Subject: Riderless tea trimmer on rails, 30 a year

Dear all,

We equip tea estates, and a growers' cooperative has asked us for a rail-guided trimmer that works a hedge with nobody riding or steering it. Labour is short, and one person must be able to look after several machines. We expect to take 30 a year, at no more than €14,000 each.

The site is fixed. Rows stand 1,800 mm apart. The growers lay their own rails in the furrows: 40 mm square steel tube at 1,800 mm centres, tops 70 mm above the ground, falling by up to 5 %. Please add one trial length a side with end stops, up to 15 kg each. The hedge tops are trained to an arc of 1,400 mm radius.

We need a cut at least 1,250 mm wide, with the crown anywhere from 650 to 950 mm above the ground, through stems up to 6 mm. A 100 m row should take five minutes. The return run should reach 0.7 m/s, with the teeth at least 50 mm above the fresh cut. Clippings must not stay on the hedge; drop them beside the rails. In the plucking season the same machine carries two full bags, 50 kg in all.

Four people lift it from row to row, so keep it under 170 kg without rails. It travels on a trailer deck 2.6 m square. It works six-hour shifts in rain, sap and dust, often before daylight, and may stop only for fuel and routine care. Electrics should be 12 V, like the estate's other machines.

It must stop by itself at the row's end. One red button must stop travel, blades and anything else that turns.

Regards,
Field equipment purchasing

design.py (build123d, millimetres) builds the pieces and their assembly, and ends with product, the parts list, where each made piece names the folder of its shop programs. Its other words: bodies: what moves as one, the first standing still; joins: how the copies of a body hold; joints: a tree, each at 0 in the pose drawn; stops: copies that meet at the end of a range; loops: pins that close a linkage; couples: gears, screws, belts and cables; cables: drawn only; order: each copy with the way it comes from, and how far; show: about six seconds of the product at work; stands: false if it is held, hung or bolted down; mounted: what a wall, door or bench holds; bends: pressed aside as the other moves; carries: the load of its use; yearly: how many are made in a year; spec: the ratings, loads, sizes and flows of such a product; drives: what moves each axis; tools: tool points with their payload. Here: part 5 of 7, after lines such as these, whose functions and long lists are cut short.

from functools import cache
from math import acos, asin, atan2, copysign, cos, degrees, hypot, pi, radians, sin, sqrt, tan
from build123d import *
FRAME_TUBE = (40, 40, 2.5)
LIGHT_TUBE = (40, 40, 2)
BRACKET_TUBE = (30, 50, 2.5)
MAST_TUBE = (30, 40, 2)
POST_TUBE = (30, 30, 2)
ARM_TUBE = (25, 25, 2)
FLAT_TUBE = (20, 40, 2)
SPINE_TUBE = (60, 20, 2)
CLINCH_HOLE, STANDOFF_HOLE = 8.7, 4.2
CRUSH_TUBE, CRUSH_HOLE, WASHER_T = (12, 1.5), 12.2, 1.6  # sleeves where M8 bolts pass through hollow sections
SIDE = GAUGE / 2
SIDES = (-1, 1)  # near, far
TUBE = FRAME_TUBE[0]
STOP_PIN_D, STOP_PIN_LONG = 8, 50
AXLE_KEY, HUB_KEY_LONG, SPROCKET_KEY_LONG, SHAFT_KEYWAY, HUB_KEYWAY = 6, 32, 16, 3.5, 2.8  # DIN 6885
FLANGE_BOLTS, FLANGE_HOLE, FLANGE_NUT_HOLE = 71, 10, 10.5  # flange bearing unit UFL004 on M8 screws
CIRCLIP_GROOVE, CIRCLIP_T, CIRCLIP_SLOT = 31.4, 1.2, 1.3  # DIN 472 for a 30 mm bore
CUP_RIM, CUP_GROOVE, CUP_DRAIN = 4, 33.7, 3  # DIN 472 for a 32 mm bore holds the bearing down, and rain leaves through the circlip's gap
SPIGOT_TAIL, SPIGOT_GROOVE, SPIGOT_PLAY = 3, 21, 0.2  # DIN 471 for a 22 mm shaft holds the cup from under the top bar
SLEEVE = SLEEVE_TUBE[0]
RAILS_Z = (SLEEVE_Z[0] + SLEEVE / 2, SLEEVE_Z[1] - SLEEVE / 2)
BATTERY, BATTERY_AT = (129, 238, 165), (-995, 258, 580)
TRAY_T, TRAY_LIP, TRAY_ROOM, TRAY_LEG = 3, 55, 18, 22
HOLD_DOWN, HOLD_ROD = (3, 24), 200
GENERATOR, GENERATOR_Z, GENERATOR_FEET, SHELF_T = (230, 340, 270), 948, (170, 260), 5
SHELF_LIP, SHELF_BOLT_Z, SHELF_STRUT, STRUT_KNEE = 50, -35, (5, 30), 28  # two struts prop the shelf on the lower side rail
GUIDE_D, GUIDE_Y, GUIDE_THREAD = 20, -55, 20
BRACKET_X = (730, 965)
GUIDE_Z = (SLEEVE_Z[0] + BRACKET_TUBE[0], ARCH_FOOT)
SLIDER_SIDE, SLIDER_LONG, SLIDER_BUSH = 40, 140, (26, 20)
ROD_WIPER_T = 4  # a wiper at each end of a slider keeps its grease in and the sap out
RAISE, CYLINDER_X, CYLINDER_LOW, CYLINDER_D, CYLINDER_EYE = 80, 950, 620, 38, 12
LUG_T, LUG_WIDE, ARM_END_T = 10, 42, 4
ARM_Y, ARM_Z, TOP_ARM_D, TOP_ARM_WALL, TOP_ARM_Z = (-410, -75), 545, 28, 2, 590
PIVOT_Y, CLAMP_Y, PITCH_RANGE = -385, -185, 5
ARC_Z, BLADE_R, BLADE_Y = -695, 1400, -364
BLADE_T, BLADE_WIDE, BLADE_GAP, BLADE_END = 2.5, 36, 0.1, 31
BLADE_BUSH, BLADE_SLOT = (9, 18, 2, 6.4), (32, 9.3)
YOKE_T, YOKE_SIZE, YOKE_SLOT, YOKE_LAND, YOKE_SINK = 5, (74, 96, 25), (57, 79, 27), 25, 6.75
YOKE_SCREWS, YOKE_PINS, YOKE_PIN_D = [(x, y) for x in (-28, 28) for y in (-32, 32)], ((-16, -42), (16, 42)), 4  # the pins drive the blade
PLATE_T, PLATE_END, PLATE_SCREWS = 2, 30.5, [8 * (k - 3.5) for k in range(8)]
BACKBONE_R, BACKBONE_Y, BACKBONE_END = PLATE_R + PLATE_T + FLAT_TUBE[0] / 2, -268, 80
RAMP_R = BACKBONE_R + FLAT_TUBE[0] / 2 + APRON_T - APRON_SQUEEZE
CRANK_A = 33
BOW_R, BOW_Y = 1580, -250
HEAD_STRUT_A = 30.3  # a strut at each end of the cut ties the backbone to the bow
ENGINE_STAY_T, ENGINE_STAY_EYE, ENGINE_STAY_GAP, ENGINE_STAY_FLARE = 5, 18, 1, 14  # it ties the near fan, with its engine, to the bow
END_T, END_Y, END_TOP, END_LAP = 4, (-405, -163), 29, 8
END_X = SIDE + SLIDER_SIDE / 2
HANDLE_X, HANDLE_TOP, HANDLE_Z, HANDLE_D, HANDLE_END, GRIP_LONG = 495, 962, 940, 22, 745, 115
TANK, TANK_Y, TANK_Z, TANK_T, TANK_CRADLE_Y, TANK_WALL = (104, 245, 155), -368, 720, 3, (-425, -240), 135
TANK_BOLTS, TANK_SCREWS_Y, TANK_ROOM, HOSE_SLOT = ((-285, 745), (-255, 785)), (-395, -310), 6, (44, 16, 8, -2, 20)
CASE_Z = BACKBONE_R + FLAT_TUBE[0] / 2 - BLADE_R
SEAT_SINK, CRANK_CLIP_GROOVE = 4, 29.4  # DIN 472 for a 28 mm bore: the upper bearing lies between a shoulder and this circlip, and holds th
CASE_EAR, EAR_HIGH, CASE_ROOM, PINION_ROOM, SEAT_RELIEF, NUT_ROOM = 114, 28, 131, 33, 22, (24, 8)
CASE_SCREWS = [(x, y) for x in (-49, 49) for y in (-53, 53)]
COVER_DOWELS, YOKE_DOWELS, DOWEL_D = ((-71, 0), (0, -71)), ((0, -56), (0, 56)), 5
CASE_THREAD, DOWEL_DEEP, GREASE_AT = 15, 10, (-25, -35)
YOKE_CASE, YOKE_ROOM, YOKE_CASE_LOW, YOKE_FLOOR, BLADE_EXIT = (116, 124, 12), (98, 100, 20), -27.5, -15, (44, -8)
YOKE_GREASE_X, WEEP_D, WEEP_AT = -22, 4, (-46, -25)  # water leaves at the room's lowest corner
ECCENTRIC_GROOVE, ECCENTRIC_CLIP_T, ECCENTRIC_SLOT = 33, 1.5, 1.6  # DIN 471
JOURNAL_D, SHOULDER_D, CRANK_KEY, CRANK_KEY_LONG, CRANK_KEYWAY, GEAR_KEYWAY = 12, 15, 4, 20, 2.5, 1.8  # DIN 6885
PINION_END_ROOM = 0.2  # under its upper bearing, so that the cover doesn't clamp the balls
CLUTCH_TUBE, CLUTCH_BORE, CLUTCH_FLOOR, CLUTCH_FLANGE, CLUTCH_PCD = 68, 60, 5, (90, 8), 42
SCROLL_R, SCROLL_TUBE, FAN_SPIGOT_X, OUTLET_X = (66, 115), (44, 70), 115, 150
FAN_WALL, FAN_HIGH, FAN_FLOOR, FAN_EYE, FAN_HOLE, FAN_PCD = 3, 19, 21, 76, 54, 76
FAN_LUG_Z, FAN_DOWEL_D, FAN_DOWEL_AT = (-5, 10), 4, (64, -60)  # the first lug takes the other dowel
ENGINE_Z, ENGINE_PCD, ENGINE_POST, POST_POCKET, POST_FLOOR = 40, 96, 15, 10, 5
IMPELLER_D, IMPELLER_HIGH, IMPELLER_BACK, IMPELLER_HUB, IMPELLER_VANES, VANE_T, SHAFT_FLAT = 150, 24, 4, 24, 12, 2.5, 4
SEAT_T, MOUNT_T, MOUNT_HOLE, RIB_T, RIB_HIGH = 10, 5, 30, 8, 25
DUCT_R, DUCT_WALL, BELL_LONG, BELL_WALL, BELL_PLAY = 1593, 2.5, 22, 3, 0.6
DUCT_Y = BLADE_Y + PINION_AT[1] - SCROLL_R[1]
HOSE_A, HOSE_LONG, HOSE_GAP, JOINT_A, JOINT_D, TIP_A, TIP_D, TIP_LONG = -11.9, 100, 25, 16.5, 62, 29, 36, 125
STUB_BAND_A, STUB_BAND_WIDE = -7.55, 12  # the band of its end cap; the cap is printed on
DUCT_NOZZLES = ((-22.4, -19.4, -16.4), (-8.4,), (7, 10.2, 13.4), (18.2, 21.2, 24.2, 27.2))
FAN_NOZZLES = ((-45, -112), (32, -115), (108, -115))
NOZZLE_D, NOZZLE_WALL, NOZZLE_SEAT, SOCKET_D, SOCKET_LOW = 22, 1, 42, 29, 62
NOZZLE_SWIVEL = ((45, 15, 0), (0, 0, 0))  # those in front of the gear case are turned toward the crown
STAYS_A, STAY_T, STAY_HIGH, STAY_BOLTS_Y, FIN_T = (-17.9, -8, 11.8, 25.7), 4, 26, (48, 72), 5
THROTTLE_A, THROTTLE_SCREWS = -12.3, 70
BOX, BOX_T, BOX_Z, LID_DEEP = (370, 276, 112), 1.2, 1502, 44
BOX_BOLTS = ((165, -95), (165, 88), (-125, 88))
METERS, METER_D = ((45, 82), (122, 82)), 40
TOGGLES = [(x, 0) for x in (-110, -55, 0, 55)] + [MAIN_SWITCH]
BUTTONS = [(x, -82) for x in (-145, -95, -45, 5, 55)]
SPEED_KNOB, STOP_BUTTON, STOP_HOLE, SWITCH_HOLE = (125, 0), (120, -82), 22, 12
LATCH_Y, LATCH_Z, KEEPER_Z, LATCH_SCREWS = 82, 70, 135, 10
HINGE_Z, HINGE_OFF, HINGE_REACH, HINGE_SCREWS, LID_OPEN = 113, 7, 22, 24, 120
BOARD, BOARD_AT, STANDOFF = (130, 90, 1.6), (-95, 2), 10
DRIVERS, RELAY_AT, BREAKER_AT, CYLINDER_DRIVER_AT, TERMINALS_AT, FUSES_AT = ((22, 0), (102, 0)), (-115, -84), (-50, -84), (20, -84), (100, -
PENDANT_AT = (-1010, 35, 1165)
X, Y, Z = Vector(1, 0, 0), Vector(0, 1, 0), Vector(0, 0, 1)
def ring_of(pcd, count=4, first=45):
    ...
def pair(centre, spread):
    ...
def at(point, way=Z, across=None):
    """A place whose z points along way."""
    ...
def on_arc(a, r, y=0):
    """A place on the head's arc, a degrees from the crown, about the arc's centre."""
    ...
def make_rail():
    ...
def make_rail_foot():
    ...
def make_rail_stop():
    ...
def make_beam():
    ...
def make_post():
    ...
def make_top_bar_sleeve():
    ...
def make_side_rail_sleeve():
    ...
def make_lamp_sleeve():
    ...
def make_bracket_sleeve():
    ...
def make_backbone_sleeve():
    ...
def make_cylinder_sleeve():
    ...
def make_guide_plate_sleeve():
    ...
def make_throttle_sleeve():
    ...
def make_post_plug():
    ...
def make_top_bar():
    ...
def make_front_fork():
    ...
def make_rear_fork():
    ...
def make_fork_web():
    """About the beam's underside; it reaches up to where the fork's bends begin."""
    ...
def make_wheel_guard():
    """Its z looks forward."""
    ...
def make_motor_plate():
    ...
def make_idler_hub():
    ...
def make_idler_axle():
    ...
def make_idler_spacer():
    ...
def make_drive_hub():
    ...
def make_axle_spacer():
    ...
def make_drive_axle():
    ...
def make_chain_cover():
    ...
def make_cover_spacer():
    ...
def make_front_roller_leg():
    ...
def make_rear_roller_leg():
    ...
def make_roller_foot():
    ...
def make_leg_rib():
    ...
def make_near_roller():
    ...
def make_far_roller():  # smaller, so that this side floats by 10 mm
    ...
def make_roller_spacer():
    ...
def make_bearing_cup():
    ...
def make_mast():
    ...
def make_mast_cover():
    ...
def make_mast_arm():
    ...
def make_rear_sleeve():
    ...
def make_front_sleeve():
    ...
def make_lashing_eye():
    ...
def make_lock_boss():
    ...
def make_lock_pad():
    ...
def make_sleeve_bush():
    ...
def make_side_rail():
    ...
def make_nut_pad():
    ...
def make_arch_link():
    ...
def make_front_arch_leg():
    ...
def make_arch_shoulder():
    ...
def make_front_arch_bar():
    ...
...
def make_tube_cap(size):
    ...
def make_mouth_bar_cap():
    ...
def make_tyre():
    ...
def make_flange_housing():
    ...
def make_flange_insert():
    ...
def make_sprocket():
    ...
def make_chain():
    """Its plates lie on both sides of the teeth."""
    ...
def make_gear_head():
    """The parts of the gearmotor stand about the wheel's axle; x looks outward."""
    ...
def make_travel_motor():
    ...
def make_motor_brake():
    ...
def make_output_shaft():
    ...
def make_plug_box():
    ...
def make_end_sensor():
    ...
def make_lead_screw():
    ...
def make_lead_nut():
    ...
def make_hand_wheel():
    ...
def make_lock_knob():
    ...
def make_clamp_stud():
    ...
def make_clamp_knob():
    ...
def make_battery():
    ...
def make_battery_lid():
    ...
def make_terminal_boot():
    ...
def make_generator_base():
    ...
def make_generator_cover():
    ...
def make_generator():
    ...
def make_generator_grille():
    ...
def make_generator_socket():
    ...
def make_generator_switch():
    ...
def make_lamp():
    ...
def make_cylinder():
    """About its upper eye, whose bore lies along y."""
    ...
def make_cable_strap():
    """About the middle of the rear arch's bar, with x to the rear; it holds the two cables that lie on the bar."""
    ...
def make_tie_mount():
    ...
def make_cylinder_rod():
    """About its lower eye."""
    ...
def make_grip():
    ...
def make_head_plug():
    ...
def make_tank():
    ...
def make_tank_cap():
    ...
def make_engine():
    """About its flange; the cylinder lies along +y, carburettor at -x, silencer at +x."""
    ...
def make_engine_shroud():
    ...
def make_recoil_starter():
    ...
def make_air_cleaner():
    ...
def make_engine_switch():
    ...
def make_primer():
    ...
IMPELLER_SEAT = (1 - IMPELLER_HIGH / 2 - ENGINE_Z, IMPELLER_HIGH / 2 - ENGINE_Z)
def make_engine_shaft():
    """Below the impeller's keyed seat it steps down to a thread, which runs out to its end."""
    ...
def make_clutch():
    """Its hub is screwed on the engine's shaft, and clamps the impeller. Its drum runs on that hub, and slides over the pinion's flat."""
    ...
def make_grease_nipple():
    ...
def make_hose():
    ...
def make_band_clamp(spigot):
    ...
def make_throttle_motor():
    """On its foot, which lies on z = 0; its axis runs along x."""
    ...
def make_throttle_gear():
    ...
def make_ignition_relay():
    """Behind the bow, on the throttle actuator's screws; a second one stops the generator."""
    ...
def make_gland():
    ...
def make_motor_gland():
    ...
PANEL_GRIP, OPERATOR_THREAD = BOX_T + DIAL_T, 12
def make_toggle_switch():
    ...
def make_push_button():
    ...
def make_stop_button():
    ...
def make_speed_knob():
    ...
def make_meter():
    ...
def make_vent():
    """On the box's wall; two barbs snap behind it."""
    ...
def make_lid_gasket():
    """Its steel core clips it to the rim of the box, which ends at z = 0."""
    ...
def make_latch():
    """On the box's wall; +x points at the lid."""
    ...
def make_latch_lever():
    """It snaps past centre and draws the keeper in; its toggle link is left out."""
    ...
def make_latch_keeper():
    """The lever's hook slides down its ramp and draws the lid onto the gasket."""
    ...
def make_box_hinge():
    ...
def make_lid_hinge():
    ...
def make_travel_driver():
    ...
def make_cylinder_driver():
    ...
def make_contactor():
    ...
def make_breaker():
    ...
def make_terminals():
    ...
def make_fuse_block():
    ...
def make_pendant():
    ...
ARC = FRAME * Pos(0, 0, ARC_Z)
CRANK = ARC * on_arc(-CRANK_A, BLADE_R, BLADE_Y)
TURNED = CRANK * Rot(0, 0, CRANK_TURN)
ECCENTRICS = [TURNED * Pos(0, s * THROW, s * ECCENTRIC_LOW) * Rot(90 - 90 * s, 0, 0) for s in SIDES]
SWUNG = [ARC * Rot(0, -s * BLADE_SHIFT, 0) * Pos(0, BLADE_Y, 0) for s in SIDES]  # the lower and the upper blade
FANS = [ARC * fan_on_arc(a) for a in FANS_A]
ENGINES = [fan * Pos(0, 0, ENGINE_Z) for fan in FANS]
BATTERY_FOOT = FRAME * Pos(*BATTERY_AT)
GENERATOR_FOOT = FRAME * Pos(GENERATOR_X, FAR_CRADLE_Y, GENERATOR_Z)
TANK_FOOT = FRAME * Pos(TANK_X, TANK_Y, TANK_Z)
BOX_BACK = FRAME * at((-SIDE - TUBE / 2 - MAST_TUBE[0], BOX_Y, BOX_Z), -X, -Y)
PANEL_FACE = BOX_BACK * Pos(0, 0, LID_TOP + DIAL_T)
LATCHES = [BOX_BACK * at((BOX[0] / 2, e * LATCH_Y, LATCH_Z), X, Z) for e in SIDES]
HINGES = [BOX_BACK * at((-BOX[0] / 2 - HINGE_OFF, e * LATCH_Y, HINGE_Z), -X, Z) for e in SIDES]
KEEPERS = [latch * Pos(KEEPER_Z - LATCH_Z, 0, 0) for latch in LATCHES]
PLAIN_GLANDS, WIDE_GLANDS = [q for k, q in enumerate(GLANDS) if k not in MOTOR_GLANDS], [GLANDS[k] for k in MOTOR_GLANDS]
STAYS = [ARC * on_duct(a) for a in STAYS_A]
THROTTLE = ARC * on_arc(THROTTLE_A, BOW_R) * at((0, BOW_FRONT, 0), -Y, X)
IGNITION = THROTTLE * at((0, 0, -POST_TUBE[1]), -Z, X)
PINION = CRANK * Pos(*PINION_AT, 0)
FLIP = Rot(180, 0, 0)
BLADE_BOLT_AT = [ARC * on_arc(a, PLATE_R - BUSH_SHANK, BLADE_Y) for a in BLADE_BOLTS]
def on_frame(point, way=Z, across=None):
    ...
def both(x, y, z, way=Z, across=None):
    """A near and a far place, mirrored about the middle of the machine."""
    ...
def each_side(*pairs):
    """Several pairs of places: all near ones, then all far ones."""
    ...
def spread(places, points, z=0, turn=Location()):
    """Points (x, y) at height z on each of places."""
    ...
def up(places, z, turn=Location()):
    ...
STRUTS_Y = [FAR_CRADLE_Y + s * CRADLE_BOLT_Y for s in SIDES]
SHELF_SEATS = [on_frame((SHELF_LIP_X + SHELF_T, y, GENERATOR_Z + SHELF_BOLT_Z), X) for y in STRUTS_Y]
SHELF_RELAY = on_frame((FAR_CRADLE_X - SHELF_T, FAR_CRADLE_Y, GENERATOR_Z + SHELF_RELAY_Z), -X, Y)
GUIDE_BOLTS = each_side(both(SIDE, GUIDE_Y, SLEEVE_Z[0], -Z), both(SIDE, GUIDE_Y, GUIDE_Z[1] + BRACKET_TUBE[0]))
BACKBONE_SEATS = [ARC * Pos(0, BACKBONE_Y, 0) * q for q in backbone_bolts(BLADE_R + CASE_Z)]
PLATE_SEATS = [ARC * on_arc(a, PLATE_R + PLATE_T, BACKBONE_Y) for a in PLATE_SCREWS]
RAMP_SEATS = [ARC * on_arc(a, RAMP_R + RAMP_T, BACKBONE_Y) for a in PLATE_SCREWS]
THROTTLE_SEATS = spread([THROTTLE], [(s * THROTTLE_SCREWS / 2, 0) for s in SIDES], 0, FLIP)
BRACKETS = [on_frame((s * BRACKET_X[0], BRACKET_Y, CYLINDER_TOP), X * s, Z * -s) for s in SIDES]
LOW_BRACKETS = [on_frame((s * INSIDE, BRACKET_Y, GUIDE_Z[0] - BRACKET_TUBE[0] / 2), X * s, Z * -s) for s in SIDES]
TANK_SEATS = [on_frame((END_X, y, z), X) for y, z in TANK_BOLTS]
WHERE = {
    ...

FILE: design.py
    "Hold-down nut": spread([BATTERY_FOOT], pair((0, 0), 2 * HOLD_ROD_Y), -TRAY_T, FLIP) + spread([BATTERY_FOOT], pair((0, 0), 2 * HOLD_ROD_Y), BATTERY[2] + HOLD_DOWN[0]),
    "Generator shelf": [GENERATOR_FOOT],
    "Shelf strut": [on_frame((SIDE + SLEEVE / 2, y, RAILS_Z[0]), Z, X) for y in STRUTS_Y],
    "Strut bolt": [on_frame((SIDE + SLEEVE / 2 + SHELF_STRUT[0], y, RAILS_Z[0]), X) for y in STRUTS_Y],
    "Shelf bolt": SHELF_SEATS,
    "Generator": [GENERATOR_FOOT],
    "Generator screw": spread([GENERATOR_FOOT], GENERATOR_SCREWS, -SHELF_T, FLIP),
    "Generator relay": [SHELF_RELAY],
    "Relay bolt": spread([SHELF_RELAY], [(s * THROTTLE_SCREWS / 2, 0) for s in SIDES], WASHER_T),
    "Relay nut": spread([SHELF_RELAY], [(s * THROTTLE_SCREWS / 2, 0) for s in SIDES], -SHELF_T, FLIP),
    # Head arms
    "Top bracket": BRACKETS,
    "Low bracket": LOW_BRACKETS,
    "Bracket cap": [q for places, long in ((BRACKETS, BRACKET_X[1] - BRACKET_X[0]), (LOW_BRACKETS, SLEEVE)) for place in places for q in (place * FLIP, place * Pos(0, 0, long))],
    "Guide rod": both(SIDE, GUIDE_Y, GUIDE_Z[0]),
    "Bracket sleeve": up(GUIDE_BOLTS, 0, FLIP),
    "Guide washer": GUIDE_BOLTS,
    "Guide bolt": up(GUIDE_BOLTS, WASHER_T),
    "Slider": both(SIDE, GUIDE_Y, GUIDE_Z[0]),
    "Slider bush": each_side(*[both(SIDE, GUIDE_Y, GUIDE_Z[0] + z) for z in (ROD_WIPER_T, SLIDER_LONG - ROD_WIPER_T - SLIDER_BUSH[1])]),
    "Rod wiper": each_side(*[both(SIDE, GUIDE_Y, GUIDE_Z[0] + z) for z in (0, SLIDER_LONG - ROD_WIPER_T)]),
    "Slider nipple": both(SIDE, GUIDE_Y - SLIDER_SIDE / 2, GUIDE_Z[0] + SLIDER_LONG / 2, -Y),
    "Arm lug": [on_frame((s * END_X, ARM_Y[1] + LUG_T / 2, ARM_Z), Y * -s, X * s) for s in SIDES],
    "Lower arm": both(ARM_X, ARM_Y[0], ARM_Z, Y, X),
    "Upper arm": both(TOP_ARM_X, ARM_Y[0], TOP_ARM_Z, Y),
    "Arm end": [on_frame((s * END_X, ARM_Y[0] - ARM_END_T / 2, ARM_Z), Y * -s, X * s) for s in SIDES],
    "Cylinder": both(CYLINDER_X, CYLINDER_Y, CYLINDER_TOP),
    "Cylinder rod": both(CYLINDER_X, CYLINDER_Y, CYLINDER_LOW),
    "Cylinder bolt": both(CYLINDER_X, ARM_Y[1] - CYLINDER_EYE, CYLINDER_TOP, -Y),
    "Cylinder sleeve": both(CYLINDER_X, ARM_Y[1], CYLINDER_TOP, Y),
    "Cylinder washer": both(CYLINDER_X, -SLEEVE / 2, CYLINDER_TOP, Y),
    "Cylinder nut": both(CYLINDER_X, WASHER_T - SLEEVE / 2, CYLINDER_TOP, Y),
    "Rod eye bolt": both(CYLINDER_X, ARM_Y[1] - CYLINDER_EYE, CYLINDER_LOW, -Y),
    "Rod eye nut": both(CYLINDER_X, ARM_Y[1] + LUG_T, CYLINDER_LOW, Y),
    "Pitch pin": both(END_X + ARM_TUBE[0], PIVOT_Y, ARM_Z, X),
    "Pitch clip": both(END_X + ARM_TUBE[0] - PIVOT_GROOVE, PIVOT_Y, ARM_Z, -X, Z),
    "Clamp stud": both(END_X + ARM_TUBE[0], CLAMP_Y, ARM_Z, X),
    "Clamp washer": both(END_X - END_T, CLAMP_Y, ARM_Z, -X),
    "Clamp knob": both(END_X - END_T - 2, CLAMP_Y, ARM_Z, -X),
    # Head
    "Near end plate": both(END_X - END_T / 2, PIVOT_Y, ARM_Z)[:1],
    "Far end plate": both(END_X - END_T / 2, PIVOT_Y, ARM_Z)[1:],
    "Backbone": [ARC * Pos(0, BACKBONE_Y, BACKBONE_R)],
    "Ear bolt": spread([CRANK], EAR_BOLTS, CASE_Z + EAR_HIGH),
    "Backbone sleeve": up(BACKBONE_SEATS, 0, FLIP),
    "Backbone washer": up(BACKBONE_SEATS, -FLAT_TUBE[0], FLIP),
    "Backbone nut": up(BACKBONE_SEATS, -FLAT_TUBE[0] - WASHER_T, FLIP),
    "Head bow": [ARC * Pos(0, BOW_Y, BOW_R)],
    "Head strut": [ARC * on_arc(s * HEAD_STRUT_A, BLADE_R + CASE_Z, BACKBONE_Y) * at((0, 0, 0), HEAD_STRUT_RUN, HEAD_STRUT_RUN.cross(X)) for s in SIDES],
    "Engine stay": up(FANS[:1], FAN_LUG_Z[0] - ENGINE_STAY_T),
    "Handle post": both(HANDLE_X, BOW_Y, HANDLE_LOW, Z, X),
    "Handle": both(HANDLE_X - TUBE / 2, BOW_Y, HANDLE_Z, X),
    "Grip": both(HANDLE_END - GRIP_LONG, BOW_Y, HANDLE_Z, X),
    "Head plug": both(HANDLE_X, BOW_Y, HANDLE_TOP)[:1],
    "Handle cap": both(HANDLE_X, BOW_Y, HANDLE_TOP)[1:],
    "Duct stay": [s * at((0, BOW_FRONT - DUCT_Y, 0), -X, -Y) for s in STAYS],
    "Stay screw": [s * at((-STAY_T, y, 0), -X) for s in STAYS for y in STAY_BOLTS_Y],
    "Stay nut": [s * at((FIN_T, y, 0), X) for s in STAYS for y in STAY_BOLTS_Y],
    "Fan mount": up(FANS[1:], -FAN_FLOOR - SEAT_T),
    "Fan rib": [FANS[1] * at((0, 0, -FAN_FLOOR - SEAT_T - MOUNT_T), X, Y)],
    "Fan seat": up(FANS[1:], -FAN_FLOOR - SEAT_T),
    "Tank cradle": [TANK_FOOT],
    "Tank nut": up(TANK_SEATS, -END_T - TANK_T, FLIP),
    "Tank cradle screw": TANK_SEATS,
    "Tank": [TANK_FOOT],
    "Tank screw": spread([TANK_FOOT], [(0, y - TANK_Y) for y in TANK_SCREWS_Y], -TANK_T, FLIP),
    "Throttle motor": [THROTTLE],
    "Throttle screw": up(THROTTLE_SEATS, -3, FLIP),
    "Throttle sleeve": THROTTLE_SEATS,
    "Ignition relay": [IGNITION],
    "Throttle nut": up(THROTTLE_SEATS, POST_TUBE[1] + WASHER_T),
    "Guide plate": [ARC * Pos(0, BLADE_Y, BLADE_R)],
    "Guide plate bolt": up(PLATE_SEATS, -PLATE_T, FLIP),
    "Guide plate sleeve": PLATE_SEATS,
    "Apron": [ARC * Pos(0, BACKBONE_Y, BLADE_R)],
    "Ramp": [ARC * Pos(0, BACKBONE_Y, RAMP_R)],
    "Guide plate washer": RAMP_SEATS,
    "Guide plate nut": up(RAMP_SEATS, WASHER_T),
    "Lower blade": up(SWUNG[:1], BLADE_R),
    "Upper blade": up(SWUNG[1:], BLADE_R),
    "Yoke": [place * on_arc(-CRANK_A, BLADE_R + s * (BLADE_GAP / 2 + BLADE_T + YOKE_T / 2) - YOKE_T / 2) for s, place in zip(SIDES, SWUNG)],
    "Yoke screw": [place * q for s, place in zip(SIDES, SWUNG) for q in yoke_screws(s)],
    "Yoke pin": [place * q * FLIP for s, place in zip(SIDES, SWUNG) for q in yoke_screws(s, YOKE_PINS)],
    "Blade bush": BLADE_BOLT_AT,
    "Blade bolt": up(BLADE_BOLT_AT, -BLADE_BUSH[2], FLIP),
    "Blade nut": up(BLADE_BOLT_AT, BUSH_SHANK + PLATE_T),
    "Yoke case": [CRANK],
    "Wiper": [CRANK * at((YOKE_ROOM[0] / 2, 0, CASE_Z - WIPER_HIGH / 2), X, Y)],
    "Lower wiper": [CRANK * at((YOKE_ROOM[0] / 2, 0, 0), X, Y)],
    "Gear case": [CRANK],
    "Gear cover": [CRANK],
    "Case screw": spread([CRANK], CASE_SCREWS, COVER_TOP),
    "Case dowel": spread([CRANK], YOKE_DOWELS, CASE_Z - 8) + spread([CRANK], COVER_DOWELS, COVER_LOW - 8),
    "Grease nipple": spread([CRANK], [GREASE_AT], COVER_TOP) + [CRANK * at((YOKE_GREASE_X, -YOKE_CASE[1] / 2, 0), -Y)],
    "Crank": [TURNED],
    "Crank bearing inner": up([CRANK], YOKE_FLOOR - SEAT_DEEP) + up([CRANK], GEAR_Z - SEAT_DEEP),
    "Crank clip": up([CRANK], GEAR_Z),
    "Eccentric bearing inner": ECCENTRICS,
    "Eccentric ring": ECCENTRICS,
    "Eccentric clip": up(ECCENTRICS, ECCENTRIC_WIDE),
    "Crank key": spread([TURNED], [(JOURNAL_D / 2 - CRANK_KEYWAY, 0)], CRANK_KEY_Z),
    "Gear wheel": up([TURNED], GEAR_Z),
    "Crank nut": up([CRANK], CRANK_NUT_Z),
    "Pinion": up([PINION], 0, Rot(0, 0, PINION_TURN)),
    "Pinion bearing inner": up([PINION], GEAR_Z - SEAT_DEEP) + up([PINION], COVER_LOW + PINION_END_ROOM),
    "Clutch housing": up([PINION], COVER_TOP),
    "Clutch housing screw": spread([CRANK], CLUTCH_SCREWS, COVER_TOP + CLUTCH_FLOOR),
    "Clutch": up([PINION], CLUTCH_LOW),
    "Fan bottom": FANS,
    "Fan top": FANS,
    "Near fan screw": spread(FANS[:1], ring_of(FAN_PCD), FAN_WALL - FAN_HIGH),
    "Crown fan screw": spread(FANS[1:], ring_of(FAN_PCD), FAN_WALL - FAN_HIGH),
    "Crown fan nut": spread(FANS[1:], ring_of(FAN_PCD), -FAN_FLOOR - SEAT_T - MOUNT_T, FLIP),
    "Fan dowel": spread(FANS, FAN_DOWELS, FAN_LUG_Z[0]),
    "Casing screw": spread(FANS[:1], CASING_SCREWS[2:], FAN_LUG_Z[0], FLIP) + spread(FANS[1:], CASING_SCREWS, FAN_LUG_Z[0], FLIP),
    "Engine stay screw": spread(FANS[:1], CASING_SCREWS[:2], FAN_LUG_Z[0] - ENGINE_STAY_T, FLIP),
    "Impeller": FANS,
    "Impeller key": spread(ENGINES, [(JOURNAL_D / 2 - CRANK_KEYWAY, 0)], sum(IMPELLER_SEAT) / 2),
    "Impeller nut": up(FANS[1:], -IMPELLER_HIGH / 2, FLIP),
    "Engine": ENGINES,
    "Engine switch": spread(ENGINES, [(72, 8)], 112),
    "Primer": spread(ENGINES, [(-68, 62)], 72),
    "Engine screw": spread(ENGINES, ring_of(ENGINE_PCD), -POST_FLOOR, FLIP),
    "Near duct": [ARC * DUCT_HOMES[0]],
    "Duct stub": [ARC * DUCT_HOMES[1]],
    "Mid duct": [ARC * DUCT_HOMES[2]],
    "Far duct": [ARC * DUCT_HOMES[3]],
    "Duct tip": [ARC * on_duct(TIP_A) * at((0, 0, 0), X)],
    "Duct hose": [ARC * on_duct(HOSE_A) * at((0, 0, 0), X)],
    "Outlet clamp": [ARC * outlet * at((-BELL_LONG / 2, 0, 0), X, Y) for outlet in OUTLETS],
    "Joint clamp": [ARC * on_duct(JOINT_A) * at((-BELL_LONG / 2, 0, 0), X, Y), ARC * on_duct(STUB_BAND_A) * at((0, 0, 0), X, -Y)],
    "Nozzle": [fan * Pos(*q, -NOZZLE_SEAT) * Rot(0, 0, 90 - a) for fan, turns in zip(FANS, NOZZLE_SWIVEL) for q, a in zip(FAN_NOZZLES, turns)]
    + up([ARC * on_duct(a) for row in DUCT_NOZZLES for a in row], -NOZZLE_SEAT, Rot(0, 0, 90)),
    # Control box
    "Box": [BOX_BACK],
    "Box bolt": spread([BOX_BACK], BOX_BOLTS, -MAST_TUBE[2], FLIP),
    "Box nut": spread([BOX_BACK], BOX_BOLTS, BOX_T),
    "Standoff": spread([BOX_BACK], BOARD_SCREWS),
    "Board": spread([BOX_BACK], [BOARD_AT], STANDOFF),
    "Board screw": spread([BOX_BACK], BOARD_SCREWS, STANDOFF + BOARD[2]),
    "Travel driver": spread([BOX_BACK], DRIVERS, BOX_T),
    "Contactor": spread([BOX_BACK], [RELAY_AT], BOX_T),
    "Breaker": spread([BOX_BACK], [BREAKER_AT], BOX_T),
    "Cylinder driver": spread([BOX_BACK], [CYLINDER_DRIVER_AT], BOX_T),
    "Terminal strip": spread([BOX_BACK], [TERMINALS_AT], BOX_T),
    "Fuse block": spread([BOX_BACK], [FUSES_AT], BOX_T),
    "Unit screw": spread([BOX_BACK], BOX_UNIT_SCREWS, 0, FLIP),
    "Gland": PLAIN_GLANDS,
    "Motor gland": WIDE_GLANDS,
    "Motor gland nut": up(WIDE_GLANDS, -BOX_T, FLIP),
    "Gland nut": up(PLAIN_GLANDS, -BOX_T, FLIP),
    "Vent": [BOX_BACK * VENT_PLACE],
    "Earth screw": [BOX_BACK * EARTH_PLACE],
    "Earth nut": up([BOX_BACK * EARTH_PLACE], -BOX_T, FLIP),
    "Lid gasket": up([BOX_BACK], BOX[2]),
    "Lid": up([BOX_BACK], LID_TOP),
    "Panel": up([BOX_BACK], LID_TOP),
    "Panel screw": spread([PANEL_FACE], PANEL_SCREWS),
    "Meter": spread([PANEL_FACE], METERS),
    "Toggle switch": spread([PANEL_FACE], TOGGLES),
    "Push button": spread([PANEL_FACE], BUTTONS),
    "Switch nut": spread([PANEL_FACE], TOGGLES) + spread([PANEL_FACE], BUTTONS, -PANEL_GRIP, FLIP),
    "Speed knob": spread([PANEL_FACE], [SPEED_KNOB]),
    "Stop button": spread([PANEL_FACE], [STOP_BUTTON]),
    "Ring nut": spread([PANEL_FACE], [SPEED_KNOB, STOP_BUTTON], -PANEL_GRIP, FLIP),
    "Latch keeper": KEEPERS,
    "Lid hinge": HINGES,
    "Box hinge": HINGES,
    "Hinge screw": [q for s in SIDES for q in spread(HINGES, pair((s * HINGE_REACH, 0), HINGE_SCREWS), 2 - HINGE_OFF)],
    "Latch": LATCHES,
    "Latch lever": LATCHES,
    "Latch screw": spread(LATCHES + KEEPERS, pair((0, 0), LATCH_SCREWS), 2),
    "Pendant": [on_frame(PENDANT_AT)],
}
for name in ("Idler", "Roller", "Screw", "Crank", "Eccentric", "Pinion"):
    WHERE[f"{name} bearing outer"] = WHERE[f"{name} bearing inner"]
UNITS = {  # the parts of a bought unit share its place
    "Gear head": ("Travel motor", "Motor brake"),
    "Battery": ("Battery lid",),
    "Generator": ("Generator base", "Generator cover", "Generator grille", "Generator socket", "Generator switch"),
    "Tank": ("Tank cap",),
    "Throttle motor": ("Throttle gear",),
    "Engine": ("Engine shroud", "Recoil starter", "Air cleaner", "Engine shaft"),
}
WHERE.update({part: WHERE[unit] for unit, parts in UNITS.items() for part in parts})

def placed(piece, name):
    return [place * piece for place in WHERE[name]]


if __name__ == "__main__":
    assembly = Compound(children=[
        *placed(make_rail(), "Rail"),  # Rail
        *placed(make_rail_foot(), "Rail foot"),  # Rail foot
        *placed(make_rail_stop(), "Rail stop"),  # Rail stop
        *placed(make_beam(), "Beam"),  # Beam
        *placed(make_tube_cap(FRAME_TUBE), "Beam cap"),  # Beam cap
        *placed(make_post(), "Post"),  # Post
        *placed(make_post_plug(), "Post plug"),  # Post plug
        *placed(make_spring_pin(STOP_PIN_D, STOP_PIN_LONG), "Stop pin"),  # Stop pin
        *placed(make_top_bar(), "Top bar"),  # Top bar
        *placed(make_top_bar_sleeve(), "Top bar sleeve"),  # Top bar sleeve
        *placed(make_ring(8.4, 16, WASHER_T), "Top bar washer"),  # Top bar washer
        *placed(make_hex_bolt(8, 60), "Top bar bolt"),  # Top bar bolt
        *placed(make_tube_cap(FRAME_TUBE), "Top bar cap"),  # Top bar cap
        *placed(make_front_fork(), "Front fork"),  # Front fork
        *placed(make_rear_fork(), "Rear fork"),  # Rear fork
        *placed(make_fork_web(), "Fork web"),  # Fork web
        *placed(make_wheel_guard(), "Wheel guard"),  # Wheel guard
        *placed(make_motor_plate(), "Motor plate"),  # Motor plate
        *placed(make_idler_hub(), "Idler hub"),  # Idler hub
        *placed(make_idler_axle(), "Idler axle"),  # Idler axle
        *placed(make_inner_ring(6004), "Idler bearing inner"),  # Idler bearing inner
        *placed(make_idler_spacer(), "Idler spacer"),  # Idler spacer
        *placed(make_hex_bolt(10, 20), "Axle bolt"),  # Axle bolt
        *placed(make_tyre(), "Tyre"),  # Tyre
        *placed(make_drive_hub(), "Drive hub"),  # Drive hub
        *placed(make_drive_axle(), "Drive axle"),  # Drive axle
        *placed(make_key(AXLE_KEY, HUB_KEY_LONG), "Hub key"),  # Hub key
        *placed(make_key(AXLE_KEY, SPROCKET_KEY_LONG), "Sprocket key"),  # Sprocket key
        *placed(make_flange_housing(), "Flange bearing"),  # Flange bearing
        *placed(make_axle_spacer(), "Axle spacer"),  # Axle spacer
        *placed(make_flange_insert(), "Flange bearing insert"),  # Flange bearing insert
        *placed(make_ring(8.4, 16, WASHER_T), "Flange washer"),  # Flange washer
        *placed(make_cap_screw(8, 25), "Flange screw"),  # Flange screw
        *placed(make_clinch_nut(8, FLANGE_NUT_HOLE, (12.7, 5.5), 2), "Flange nut"),  # Flange nut
        *placed(make_clinch_nut(), "Clinch nut"),  # Clinch nut
        *placed(make_sprocket(), "Sprocket"),  # Sprocket
        *placed(make_set_screw(), "Set screw"),  # Set screw
        *placed(make_chain(), "Chain"),  # Chain
        *placed(make_gear_head(), "Gear head"),  # Gear head
        *placed(make_output_shaft(), "Output shaft"),  # Output shaft
        *placed(make_hex_bolt(6, 16), "Motor screw"),  # Motor screw
        *placed(make_chain_cover(), "Chain cover"),  # Chain cover
        *placed(make_cover_spacer(), "Cover spacer"),  # Cover spacer
        *placed(make_cap_screw(6, 60), "Cover screw"),  # Cover screw
        *placed(make_plug_box(), "Plug box"),  # Plug box
        *placed(make_tapping_screw(9.5), "Plug box screw"),  # Plug box screw
        *placed(make_end_sensor(), "End sensor"),  # End sensor
        *placed(make_tapping_screw(25), "Sensor screw"),  # Sensor screw
        *placed(make_front_roller_leg(), "Front roller leg"),  # Front roller leg
        *placed(make_rear_roller_leg(), "Rear roller leg"),  # Rear roller leg
        *placed(make_tube_cap(POST_TUBE), "Leg cap"),  # Leg cap
        *placed(make_roller_foot(), "Roller foot"),  # Roller foot
        *placed(make_leg_rib(), "Leg rib"),  # Leg rib
        *placed(make_roller_spacer(), "Roller spacer"),  # Roller spacer
        *placed(make_near_roller(), "Near roller"),  # Near roller
        *placed(make_far_roller(), "Far roller"),  # Far roller
        *placed(make_inner_ring(6200), "Roller bearing inner"),  # Roller bearing inner
        *placed(make_circlip(CIRCLIP_GROOVE), "Circlip"),  # Circlip
        *placed(make_cap_screw(10, 40), "Roller screw"),  # Roller screw
        *placed(make_bearing_cup(), "Bearing cup"),  # Bearing cup
        *placed(make_circlip(CUP_GROOVE), "Cup clip"),  # Cup clip
        *placed(make_shaft_clip(SPIGOT_GROOVE, CIRCLIP_T), "Spigot clip"),  # Spigot clip
        *placed(make_inner_ring(6201), "Screw bearing inner"),  # Screw bearing inner
        *placed(make_lead_screw(), "Lead screw"),  # Lead screw
        *placed(make_hand_wheel(), "Hand wheel"),  # Hand wheel
        *placed(make_spring_pin(4, 30), "Hand wheel pin"),  # Hand wheel pin
        *placed(make_mast(), "Mast"),  # Mast
        *placed(make_mast_arm(), "Mast arm"),  # Mast arm
        *placed(make_tube_cap(MAST_TUBE), "Mast cap"),  # Mast cap
        *placed(make_mast_cover(), "Mast cover"),  # Mast cover
        *placed(make_tapping_screw(25), "Mast cover screw"),  # Mast cover screw
        *placed(make_tie_mount(), "Tie mount"),  # Tie mount
        *placed(make_tapping_screw(13), "Tie screw"),  # Tie screw
        *placed(make_front_sleeve(), "Front sleeve"),  # Front sleeve
        *placed(make_rear_sleeve(), "Rear sleeve"),  # Rear sleeve
        *placed(make_sleeve_bush(), "Sleeve bush"),  # Sleeve bush
        *placed(make_lashing_eye(), "Lashing eye"),  # Lashing eye
        *placed(make_lock_boss(), "Lock boss"),  # Lock boss
        *placed(make_lock_pad(), "Lock pad"),  # Lock pad
        *placed(make_lock_knob(), "Lock knob"),  # Lock knob
        *placed(make_side_rail(), "Side rail"),  # Side rail
        *placed(make_nut_pad(), "Nut pad"),  # Nut pad
        *placed(make_lead_nut(), "Lead nut"),  # Lead nut
        *placed(make_cap_screw(5, 16), "Nut screw"),  # Nut screw
        *placed(make_arch_link(), "Arch link"),  # Arch link
        *placed(make_front_arch_leg(), "Front arch leg"),  # Front arch leg
        *placed(make_arch_shoulder(), "Arch shoulder"),  # Arch shoulder
        *placed(make_front_arch_bar(), "Front arch bar"),  # Front arch bar
        *placed(make_arch_gusset(), "Arch gusset"),  # Arch gusset
        *placed(make_post_saddle(), "Post saddle"),  # Post saddle
        *placed(make_rear_arch_leg(), "Rear arch leg"),  # Rear arch leg
        *placed(make_rear_arch_bar(), "Rear arch bar"),  # Rear arch bar
        *placed(make_tube_cap(FRAME_TUBE), "Arch cap"),  # Arch cap
        *placed(make_cable_strap(), "Cable strap"),  # Cable strap
        *placed(make_arch_brace(), "Arch brace"),  # Arch brace
        *placed(make_arch_stay(), "Arch stay"),  # Arch stay
        *placed(make_front_hanger(), "Front hanger"),  # Front hanger
        *placed(make_rear_hanger(), "Rear hanger"),  # Rear hanger
        *placed(make_spine(), "Spine"),  # Spine
        *placed(make_tube_cap(SPINE_TUBE), "Spine cap"),  # Spine cap
        *placed(make_mouth_bar_cap(), "Mouth bar cap"),  # Mouth bar cap
        *placed(make_mouth_bar(), "Mouth bar"),  # Mouth bar
        *placed(make_stringer_stub(), "Stringer stub"),  # Stringer stub
        *placed(make_stringer(), "Stringer"),  # Stringer
        *placed(make_tube_cap(LIGHT_TUBE), "Stringer cap"),  # Stringer cap
        *placed(make_hoop(), "Hoop"),  # Hoop
        *placed(make_tray_panel(), "Tray panel"),  # Tray panel
        *placed(make_tapping_screw(13), "Tray screw"),  # Tray screw
        *placed(make_near_hood(), "Near hood"),  # Near hood
        *placed(make_far_hood(), "Far hood"),  # Far hood
        *placed(make_near_hood_tail(), "Near hood tail"),  # Near hood tail
        *placed(make_far_hood_tail(), "Far hood tail"),  # Far hood tail
        *placed(make_front_hood_bow(), "Front hood bow"),  # Front hood bow
        *placed(make_rear_hood_bow(), "Rear hood bow"),  # Rear hood bow
        *placed(make_edge_batten(), "Edge batten"),  # Edge batten
        *placed(make_spine_batten(), "Spine batten"),  # Spine batten
        *placed(make_tapping_screw(13), "Hood screw"),  # Hood screw
        *placed(make_upright(), "Upright"),  # Upright
        *placed(make_roof_bow(), "Roof bow"),  # Roof bow
        *placed(make_roof(), "Roof"),  # Roof
        *placed(make_tapping_screw(13), "Roof screw"),  # Roof screw
        *placed(make_roof_batten(), "Roof batten"),  # Roof batten
        *placed(make_button_screw(5, 12), "Batten screw"),  # Batten screw
        *placed(make_nut(5, 1.5), "Batten nut"),  # Batten nut
        *placed(make_deflector_nose(), "Deflector nose"),  # Deflector nose
        *placed(make_tapping_screw(13), "Nose screw"),  # Nose screw
        *placed(make_near_deflector(), "Near deflector"),  # Near deflector
        *placed(make_far_deflector(), "Far deflector"),  # Far deflector
        *placed(make_tapping_screw(13), "Deflector screw"),  # Deflector screw
        *placed(make_skirt(), "Skirt"),  # Skirt
        *placed(make_tapping_screw(13), "Skirt screw"),  # Skirt screw
        *placed(make_near_shield(), "Near shield"),  # Near shield
        *placed(make_far_shield(), "Far shield"),  # Far shield
        *placed(make_hex_bolt(6, 16), "Shield bolt"),  # Shield bolt
        *placed(make_ring(6.4, 12, WASHER_T), "Shield washer"),  # Shield washer
        *placed(make_nut(6, 1.8), "Shield nut"),  # Shield nut
        *placed(make_lamp_arm(), "Lamp arm"),  # Lamp arm
        *placed(make_tube_cap(ARM_TUBE), "Lamp arm cap"),  # Lamp arm cap
        *placed(make_lamp(), "Lamp"),  # Lamp
        *placed(make_lamp_sleeve(), "Lamp sleeve"),  # Lamp sleeve
        *placed(make_ring(8.4, 16, WASHER_T), "Lamp washer"),  # Lamp washer
        *placed(make_hex_bolt(8, 80), "Lamp bolt"),  # Lamp bolt
        *placed(make_nut(8, 2.4), "Lamp arm nut"),  # Lamp arm nut
        *placed(make_cradle(), "Cradle"),  # Cradle
        *placed(make_hex_bolt(8, 120), "Near cradle bolt"),  # Near cradle bolt
        *placed(make_hex_bolt(8, 170), "Far cradle bolt"),  # Far cradle bolt
        *placed(make_cradle_spacer(), "Cradle spacer"),  # Cradle spacer
        *placed(make_side_rail_sleeve(), "Side rail sleeve"),  # Side rail sleeve
        *placed(make_ring(8.4, 16, WASHER_T), "Cradle washer"),  # Cradle washer
        *placed(make_nut(8, 2.4), "Cradle nut"),  # Cradle nut
        *placed(make_battery_tray(), "Battery tray"),  # Battery tray
        *placed(make_battery(), "Battery"),  # Battery
        *placed(make_terminal_boot(), "Terminal boot"),  # Terminal boot
        *placed(make_hold_down(), "Hold-down"),  # Hold-down
        *placed(make_threaded_rod(), "Hold-down rod"),  # Hold-down rod
        *placed(make_nut(6, 1.8), "Hold-down nut"),  # Hold-down nut
        *placed(make_generator_shelf(), "Generator shelf"),  # Generator shelf
        *placed(make_shelf_strut(), "Shelf strut"),  # Shelf strut
        *placed(make_hex_bolt(8, 70), "Strut bolt"),  # Strut bolt
        *placed(make_hex_bolt(8, 25), "Shelf bolt"),  # Shelf bolt
        *placed(make_generator(), "Generator"),  # Generator
        *placed(make_hex_bolt(6, 16), "Generator screw"),  # Generator screw
        *placed(make_ignition_relay(), "Generator relay"),  # Generator relay
        *placed(make_hex_bolt(6, 16), "Relay bolt"),  # Relay bolt
        *placed(make_nut(6, 1.8), "Relay nut"),  # Relay nut
        *placed(make_top_bracket(), "Top bracket"),  # Top bracket
        *placed(make_low_bracket(), "Low bracket"),  # Low bracket
        *placed(make_tube_cap(BRACKET_TUBE), "Bracket cap"),  # Bracket cap
        *placed(make_guide_rod(), "Guide rod"),  # Guide rod
        *placed(make_bracket_sleeve(), "Bracket sleeve"),  # Bracket sleeve
        *placed(make_ring(8.4, 16, WASHER_T), "Guide washer"),  # Guide washer
        *placed(make_hex_bolt(8, 45), "Guide bolt"),  # Guide bolt
        *placed(make_slider(), "Slider"),  # Slider
        *placed(make_ring(GUIDE_D + 0.06, *SLIDER_BUSH), "Slider bush"),  # Slider bush
        *placed(make_ring(GUIDE_D, SLIDER_BUSH[0], ROD_WIPER_T), "Rod wiper"),  # Rod wiper
        *placed(make_grease_nipple(), "Slider nipple"),  # Slider nipple
        *placed(make_arm_lug(), "Arm lug"),  # Arm lug
        *placed(make_lower_arm(), "Lower arm"),  # Lower arm
        *placed(make_upper_arm(), "Upper arm"),  # Upper arm
        *placed(make_arm_end(), "Arm end"),  # Arm end
        *placed(make_cylinder(), "Cylinder"),  # Cylinder
        *placed(make_cylinder_rod(), "Cylinder rod"),  # Cylinder rod
        *placed(make_hex_bolt(6, 75), "Cylinder bolt"),  # Cylinder bolt
        *placed(make_cylinder_sleeve(), "Cylinder sleeve"),  # Cylinder sleeve
        *placed(make_ring(6.4, 12, WASHER_T), "Cylinder washer"),  # Cylinder washer
        *placed(make_nut(6, 1.8), "Cylinder nut"),  # Cylinder nut
        *placed(make_hex_bolt(6, 30), "Rod eye bolt"),  # Rod eye bolt
        *placed(make_nut(6, 1.8), "Rod eye nut"),  # Rod eye nut
        *placed(make_pitch_pin(), "Pitch pin"),  # Pitch pin
        *placed(make_e_clip(), "Pitch clip"),  # Pitch clip
        *placed(make_clamp_stud(), "Clamp stud"),  # Clamp stud
        *placed(make_ring(10.5, 20, 2), "Clamp washer"),  # Clamp washer
        *placed(make_clamp_knob(), "Clamp knob"),  # Clamp knob
        *placed(make_near_end_plate(), "Near end plate"),  # Near end plate
        *placed(make_far_end_plate(), "Far end plate"),  # Far end plate
        *placed(make_backbone(), "Backbone"),  # Backbone
        *placed(make_cap_screw(8, 60), "Ear bolt"),  # Ear bolt
        *placed(make_backbone_sleeve(), "Backbone sleeve"),  # Backbone sleeve
        *placed(make_ring(8.4, 16, WASHER_T), "Backbone washer"),  # Backbone washer
        *placed(make_nut(8, 2.4), "Backbone nut"),  # Backbone nut
        *placed(make_head_bow(), "Head bow"),  # Head bow
        *placed(make_head_strut(), "Head strut"),  # Head strut
        *placed(make_engine_stay(), "Engine stay"),  # Engine stay
        *placed(make_handle_post(), "Handle post"),  # Handle post
        *placed(make_handle(), "Handle"),  # Handle
        *placed(make_grip(), "Grip"),  # Grip
        *placed(make_head_plug(), "Head plug"),  # Head plug
        *placed(make_tube_cap(FRAME_TUBE), "Handle cap"),  # Handle cap
        *placed(make_duct_stay(), "Duct stay"),  # Duct stay
        *placed(make_cap_screw(5, 16), "Stay screw"),  # Stay screw
        *placed(make_nut(5, 1.5), "Stay nut"),  # Stay nut
        *placed(make_fan_mount(), "Fan mount"),  # Fan mount
        *placed(make_fan_rib(), "Fan rib"),  # Fan rib
        *placed(make_fan_seat(), "Fan seat"),  # Fan seat
        *placed(make_tank_cradle(), "Tank cradle"),  # Tank cradle
        *placed(make_clinch_nut(), "Tank nut"),  # Tank nut
        *placed(make_hex_bolt(6, 12), "Tank cradle screw"),  # Tank cradle screw
        *placed(make_tank(), "Tank"),  # Tank
        *placed(make_hex_bolt(6, 12), "Tank screw"),  # Tank screw
        *placed(make_throttle_motor(), "Throttle motor"),  # Throttle motor
        *placed(make_cap_screw(6, 45), "Throttle screw"),  # Throttle screw
        *placed(make_throttle_sleeve(), "Throttle sleeve"),  # Throttle sleeve
        *placed(make_ignition_relay(), "Ignition relay"),  # Ignition relay
        *placed(make_nut(6, 1.8), "Throttle nut"),  # Throttle nut
        *placed(make_guide_plate(), "Guide plate"),  # Guide plate
        *placed(make_hex_bolt(6, 35), "Guide plate bolt"),  # Guide plate bolt
        *placed(make_guide_plate_sleeve(), "Guide plate sleeve"),  # Guide plate sleeve
        *placed(make_apron(), "Apron"),  # Apron
        *placed(make_ramp(), "Ramp"),  # Ramp
        *placed(make_ring(6.4, 12, WASHER_T), "Guide plate washer"),  # Guide plate washer
        *placed(make_nut(6, 1.8), "Guide plate nut"),  # Guide plate nut
        *placed(make_lower_blade(), "Lower blade"),  # Lower blade
        *placed(make_upper_blade(), "Upper blade"),  # Upper blade
        *placed(make_yoke(), "Yoke"),  # Yoke
        *placed(make_countersunk_screw(), "Yoke screw"),  # Yoke screw
        *placed(make_spring_pin(YOKE_PIN_D, 8), "Yoke pin"),  # Yoke pin
        *placed(make_blade_bush(), "Blade bush"),  # Blade bush
        *placed(make_hex_bolt(6, 20), "Blade bolt"),  # Blade bolt
        *placed(make_nut(6, 1.8), "Blade nut"),  # Blade nut
        *placed(make_yoke_case(), "Yoke case"),  # Yoke case
        *placed(make_wiper(), "Wiper"),  # Wiper
        *placed(make_lower_wiper(), "Lower wiper"),  # Lower wiper
        *placed(make_gear_case(), "Gear case"),  # Gear case
        *placed(make_gear_cover(), "Gear cover"),  # Gear cover
        *placed(make_cap_screw(5, 65), "Case screw"),  # Case screw
        *placed(make_dowel(DOWEL_D, 16), "Case dowel"),  # Case dowel
        *placed(make_grease_nipple(), "Grease nipple"),  # Grease nipple
        *placed(make_crank(), "Crank"),  # Crank
        *placed(make_inner_ring(6001), "Crank bearing inner"),  # Crank bearing inner
        *placed(make_circlip(CRANK_CLIP_GROOVE), "Crank clip"),  # Crank clip
        *placed(make_inner_ring(6807), "Eccentric bearing inner"),  # Eccentric bearing inner
        *placed(make_eccentric_ring(), "Eccentric ring"),  # Eccentric ring
        *placed(make_shaft_clip(ECCENTRIC_GROOVE, ECCENTRIC_CLIP_T), "Eccentric clip"),  # Eccentric clip
        *placed(make_key(CRANK_KEY, CRANK_KEY_LONG), "Crank key"),  # Crank key
        *placed(make_gear_wheel(), "Gear wheel"),  # Gear wheel
        *placed(make_nut(10), "Crank nut"),  # Crank nut
        *placed(make_pinion(), "Pinion"),  # Pinion
        *placed(make_inner_ring(6001), "Pinion bearing inner"),  # Pinion bearing inner
        *placed(make_clutch_housing(), "Clutch housing"),  # Clutch housing
        *placed(make_cap_screw(5, 16), "Clutch housing screw"),  # Clutch housing screw
        *placed(make_clutch(), "Clutch"),  # Clutch
        *placed(make_fan_bottom(), "Fan bottom"),  # Fan bottom
        *placed(make_fan_top(), "Fan top"),  # Fan top
        *placed(make_button_screw(5, 12), "Near fan screw"),  # Near fan screw
        *placed(make_button_screw(5, 30), "Crown fan screw"),  # Crown fan screw
        *placed(make_nut(5, 1.5), "Crown fan nut"),  # Crown fan nut
        *placed(make_dowel(FAN_DOWEL_D, 10), "Fan dowel"),  # Fan dowel
        *placed(make_cap_screw(5, 12), "Casing screw"),  # Casing screw
        *placed(make_cap_screw(5, 20), "Engine stay screw"),  # Engine stay screw
        *placed(make_impeller(), "Impeller"),  # Impeller
        *placed(make_key(CRANK_KEY, CRANK_KEY_LONG), "Impeller key"),  # Impeller key
        *placed(make_nut(10, 3), "Impeller nut"),  # Impeller nut
        *placed(make_engine(), "Engine"),  # Engine
        *placed(make_cap_screw(5, 12), "Engine screw"),  # Engine screw
        *placed(make_near_duct(), "Near duct"),  # Near duct
        *placed(make_duct_stub(), "Duct stub"),  # Duct stub
        *placed(make_mid_duct(), "Mid duct"),  # Mid duct
        *placed(make_far_duct(), "Far duct"),  # Far duct
        *placed(make_duct_tip(), "Duct tip"),  # Duct tip
        *placed(make_hose(), "Duct hose"),  # Duct hose
        *placed(make_band_clamp(SCROLL_TUBE[1]), "Outlet clamp"),  # Outlet clamp
        *placed(make_band_clamp(JOINT_D), "Joint clamp"),  # Joint clamp
        *placed(make_nozzle(), "Nozzle"),  # Nozzle
        *placed(make_box(), "Box"),  # Box
        *placed(make_cap_screw(6, 12), "Box bolt"),  # Box bolt
        *placed(make_nut(6, 1.8), "Box nut"),  # Box nut
        *placed(make_ring(3, STANDOFF_HOLE, STANDOFF), "Standoff"),  # Standoff
        *placed(make_board(), "Board"),  # Board
        *placed(make_button_screw(3, 6), "Board screw"),  # Board screw
        *placed(make_travel_driver(), "Travel driver"),  # Travel driver
        *placed(make_contactor(), "Contactor"),  # Contactor
        *placed(make_breaker(), "Breaker"),  # Breaker
        *placed(make_cylinder_driver(), "Cylinder driver"),  # Cylinder driver
        *placed(make_terminals(), "Terminal strip"),  # Terminal strip
        *placed(make_fuse_block(), "Fuse block"),  # Fuse block
        *placed(make_button_screw(4, 8), "Unit screw"),  # Unit screw
        *placed(make_gland(), "Gland"),  # Gland
        *placed(make_nut(16), "Gland nut"),  # Gland nut
        *placed(make_motor_gland(), "Motor gland"),  # Motor gland
        *placed(make_nut(20), "Motor gland nut"),  # Motor gland nut
        *placed(make_vent(), "Vent"),  # Vent
        *placed(make_button_screw(5, 12), "Earth screw"),  # Earth screw
        *placed(make_nut(5, 1.5), "Earth nut"),  # Earth nut
        *placed(make_lid_gasket(), "Lid gasket"),  # Lid gasket
        *placed(make_lid(), "Lid"),  # Lid
        *placed(make_panel(), "Panel"),  # Panel
        *placed(make_tapping_screw(9.5), "Panel screw"),  # Panel screw
        *placed(make_meter(), "Meter"),  # Meter
        *placed(make_toggle_switch(), "Toggle switch"),  # Toggle switch
        *placed(make_push_button(), "Push button"),  # Push button
        *placed(make_nut(SWITCH_HOLE), "Switch nut"),  # Switch nut
        *placed(make_speed_knob(), "Speed knob"),  # Speed knob
        *placed(make_stop_button(), "Stop button"),  # Stop button
        *placed(make_ring(STOP_HOLE, 29, 6), "Ring nut"),  # Ring nut
        *placed(make_latch(), "Latch"),  # Latch
        *placed(make_latch_lever(), "Latch lever"),  # Latch lever
        *placed(make_latch_keeper(), "Latch keeper"),  # Latch keeper
        *placed(make_tapping_screw(9.5), "Latch screw"),  # Latch screw
        *placed(make_box_hinge(), "Box hinge"),  # Box hinge
        *placed(make_lid_hinge(), "Lid hinge"),  # Lid hinge
        *placed(make_tapping_screw(9.5), "Hinge screw"),  # Hinge screw
        *placed(make_pendant(), "Pendant"),  # Pendant
        *placed(make_outer_ring(6004), "Idler bearing outer"),  # Idler bearing outer
        *placed(make_outer_ring(6200), "Roller bearing outer"),  # Roller bearing outer
        *placed(make_outer_ring(6201), "Screw bearing outer"),  # Screw bearing outer
        *placed(make_outer_ring(6001), "Crank bearing outer"),  # Crank bearing outer
        *placed(make_outer_ring(6807), "Eccentric bearing outer"),  # Eccentric bearing outer
        *placed(make_outer_ring(6001), "Pinion bearing outer"),  # Pinion bearing outer
        *placed(make_travel_motor(), "Travel motor"),  # Travel motor
        *placed(make_motor_brake(), "Motor brake"),  # Motor brake
        *placed(make_battery_lid(), "Battery lid"),  # Battery lid
        *placed(make_generator_base(), "Generator base"),  # Generator base
        *placed(make_generator_cover(), "Generator cover"),  # Generator cover
        *placed(make_generator_grille(), "Generator grille"),  # Generator grille
        *placed(make_generator_socket(), "Generator socket"),  # Generator socket
        *placed(make_generator_switch(), "Generator switch"),  # Generator switch
        *placed(make_tank_cap(), "Tank cap"),  # Tank cap
        *placed(make_throttle_gear(), "Throttle gear"),  # Throttle gear
        *placed(make_engine_shroud(), "Engine shroud"),  # Engine shroud
        *placed(make_recoil_starter(), "Recoil starter"),  # Recoil starter
        *placed(make_air_cleaner(), "Air cleaner"),  # Air cleaner
        *placed(make_engine_switch(), "Engine switch"),  # Engine switch
        *placed(make_primer(), "Primer"),  # Primer
        *placed(make_engine_shaft(), "Engine shaft"),  # Engine shaft
    ])


# Product

def copies(name, *numbers):
    return [f"{name}-{k}" for k in numbers or range(1, len(WHERE[name]) + 1)]


def every(names, part=0, parts=1):
    """The copies of the pieces in names, or one of several equal shares of each (0 of 2: the near ones)."""
    return [c for name in names.split(", ") for c in copies(name)[len(WHERE[name]) * part // parts:len(WHERE[name]) * (part + 1) // parts]]


def place_of(copy):
    name, _, number = copy.rpartition("-")
    return WHERE[name][int(number) - 1]


def point(place, x=0, y=0, z=0):
    return [round(v, 3) for v in (place * Pos(x, y, z)).position]


def way_of(place, way=Z):
    return [round(v, 6) for v in ((place * Pos(way)).position - place.position).normalized()]


def thread(d, a, b, male=False):
    return {"male": male, "d": d, "pitch": PITCHES[d], "from": list(a), "to": list(b)}


def tapped(d, points, depth):
    return [thread(d, (x, y, 0), (x, y, depth)) for x, y in points]


def unit(name, material, finish, grams, threads=()):
    return {"bought": name, "material": material, "finish": finish, "grams": grams, **({"threads": list(threads)} if threads else {})}


EXTRUSION, SHEET, BILLET = "aluminium 6063-T6", "aluminium 5052-H32", "aluminium 6061-T6"
STEEL, STAINLESS = "mild steel S235", "stainless steel 304"
SILVER, CREAM, LILAC, TAN, BLACK = "aluminium", "#e6dfc4", "#d9b8e6", "#c9ae8e", "#1d1d1f"
MADE = (
    (STEEL, "zinc steel", "Rail, Rail foot, Rail stop"),
    (EXTRUSION, SILVER, "Beam, Post, Top bar, Front roller leg, Rear roller leg, Mast, Mast arm, Front sleeve, Rear sleeve, Side rail, Arch link, Front arch leg, Arch shoulder, Front arch bar, "
     "Rear arch leg, Rear arch bar, Arch brace, Arch stay, Front hanger, Rear hanger, Spine, Mouth bar, Stringer stub, Stringer, Hoop, Upright, Roof bow, Edge batten, Spine batten, Roof batten, Lamp arm, Top bracket, Low bracket, "
     "Front hood bow, Rear hood bow, Upper arm, Backbone, Ramp, Head bow, Head strut, Handle post, Top bar sleeve, Side rail sleeve, Lamp sleeve, Bracket sleeve, Backbone sleeve, Cylinder sleeve, Guide plate sleeve, Throttle sleeve"),
    (SHEET, SILVER, "Front fork, Rear fork, Fork web, Wheel guard, Motor plate, Chain cover, Roller foot, Arch gusset, Tray panel, Battery tray, Hold-down, Generator shelf, Shelf strut, Arm lug, Arm end, "
     "Near end plate, Far end plate, Engine stay, Duct stay, Fan mount, Fan rib, Fan seat, Nut pad, Leg rib, Lashing eye"),
    (SHEET, "#c8783c paint", "Post saddle"),
    (SHEET, f"{TAN} paint", "Roof"),
    (SHEET, "#8a8450 paint", "Deflector nose, Near deflector, Far deflector"),
    (SHEET, "#6b4a32 paint", "Tank cradle"),
    (SHEET, f"{BLACK} paint", "Panel"),
    (BILLET, SILVER, "Post plug, Idler hub, Drive hub, Idler spacer, Axle spacer, Cover spacer, Bearing cup, Lock boss, Cradle spacer, Slider, Lower arm, Handle, Yoke case, Gear case, Gear cover, Clutch housing"),
    (BILLET, f"{LILAC} paint", "Nozzle"),
    ("aluminium A356", f"{CREAM} paint", "Cradle, Fan bottom"),
    ("aluminium A356", f"{LILAC} paint", "Fan top"),
    ("aluminium A356", SILVER, "Impeller"),
    (STAINLESS, "stainless steel", "Idler axle, Drive axle, Roller spacer, Pitch pin, Guide plate"),
    ("hardened shaft steel", "chrome", "Guide rod"),
    ("acetal (POM)", "#e9e4d2 plastic", "Near roller, Far roller"),
    ("spring steel", "steel", "Upper blade, Lower blade"),  # oiled every hour or two of work
    ("spring steel", "blackened steel", "Yoke"),
    ("bearing steel 100Cr6", "steel", "Eccentric ring"),
    ("phosphor bronze", "bronze", "Blade bush, Lock pad"),
    ("alloy steel 42CrMo4", "steel", "Crank, Gear wheel, Pinion"),
    ("steel DC01", f"{CREAM} paint", "Box, Lid"),
    ("fabric", f"{TAN} plastic", "Near hood, Far hood, Near hood tail, Far hood tail"),
    ("PC", "#b9a878 plastic", "Near shield, Far shield"),
    ("PC", "#8a8450 plastic", "Skirt"),
    ("PA12", f"{BLACK} plastic", "Sleeve bush, Mast cover"),
    ("PA12", f"{LILAC} plastic", "Near duct, Duct stub, Mid duct, Far duct, Duct tip"),
    ("felt", "grey felt", "Wiper, Lower wiper"),
    ("rubber EPDM", "black rubber", "Apron"),
    ("FR4", "green", "Board"),
)
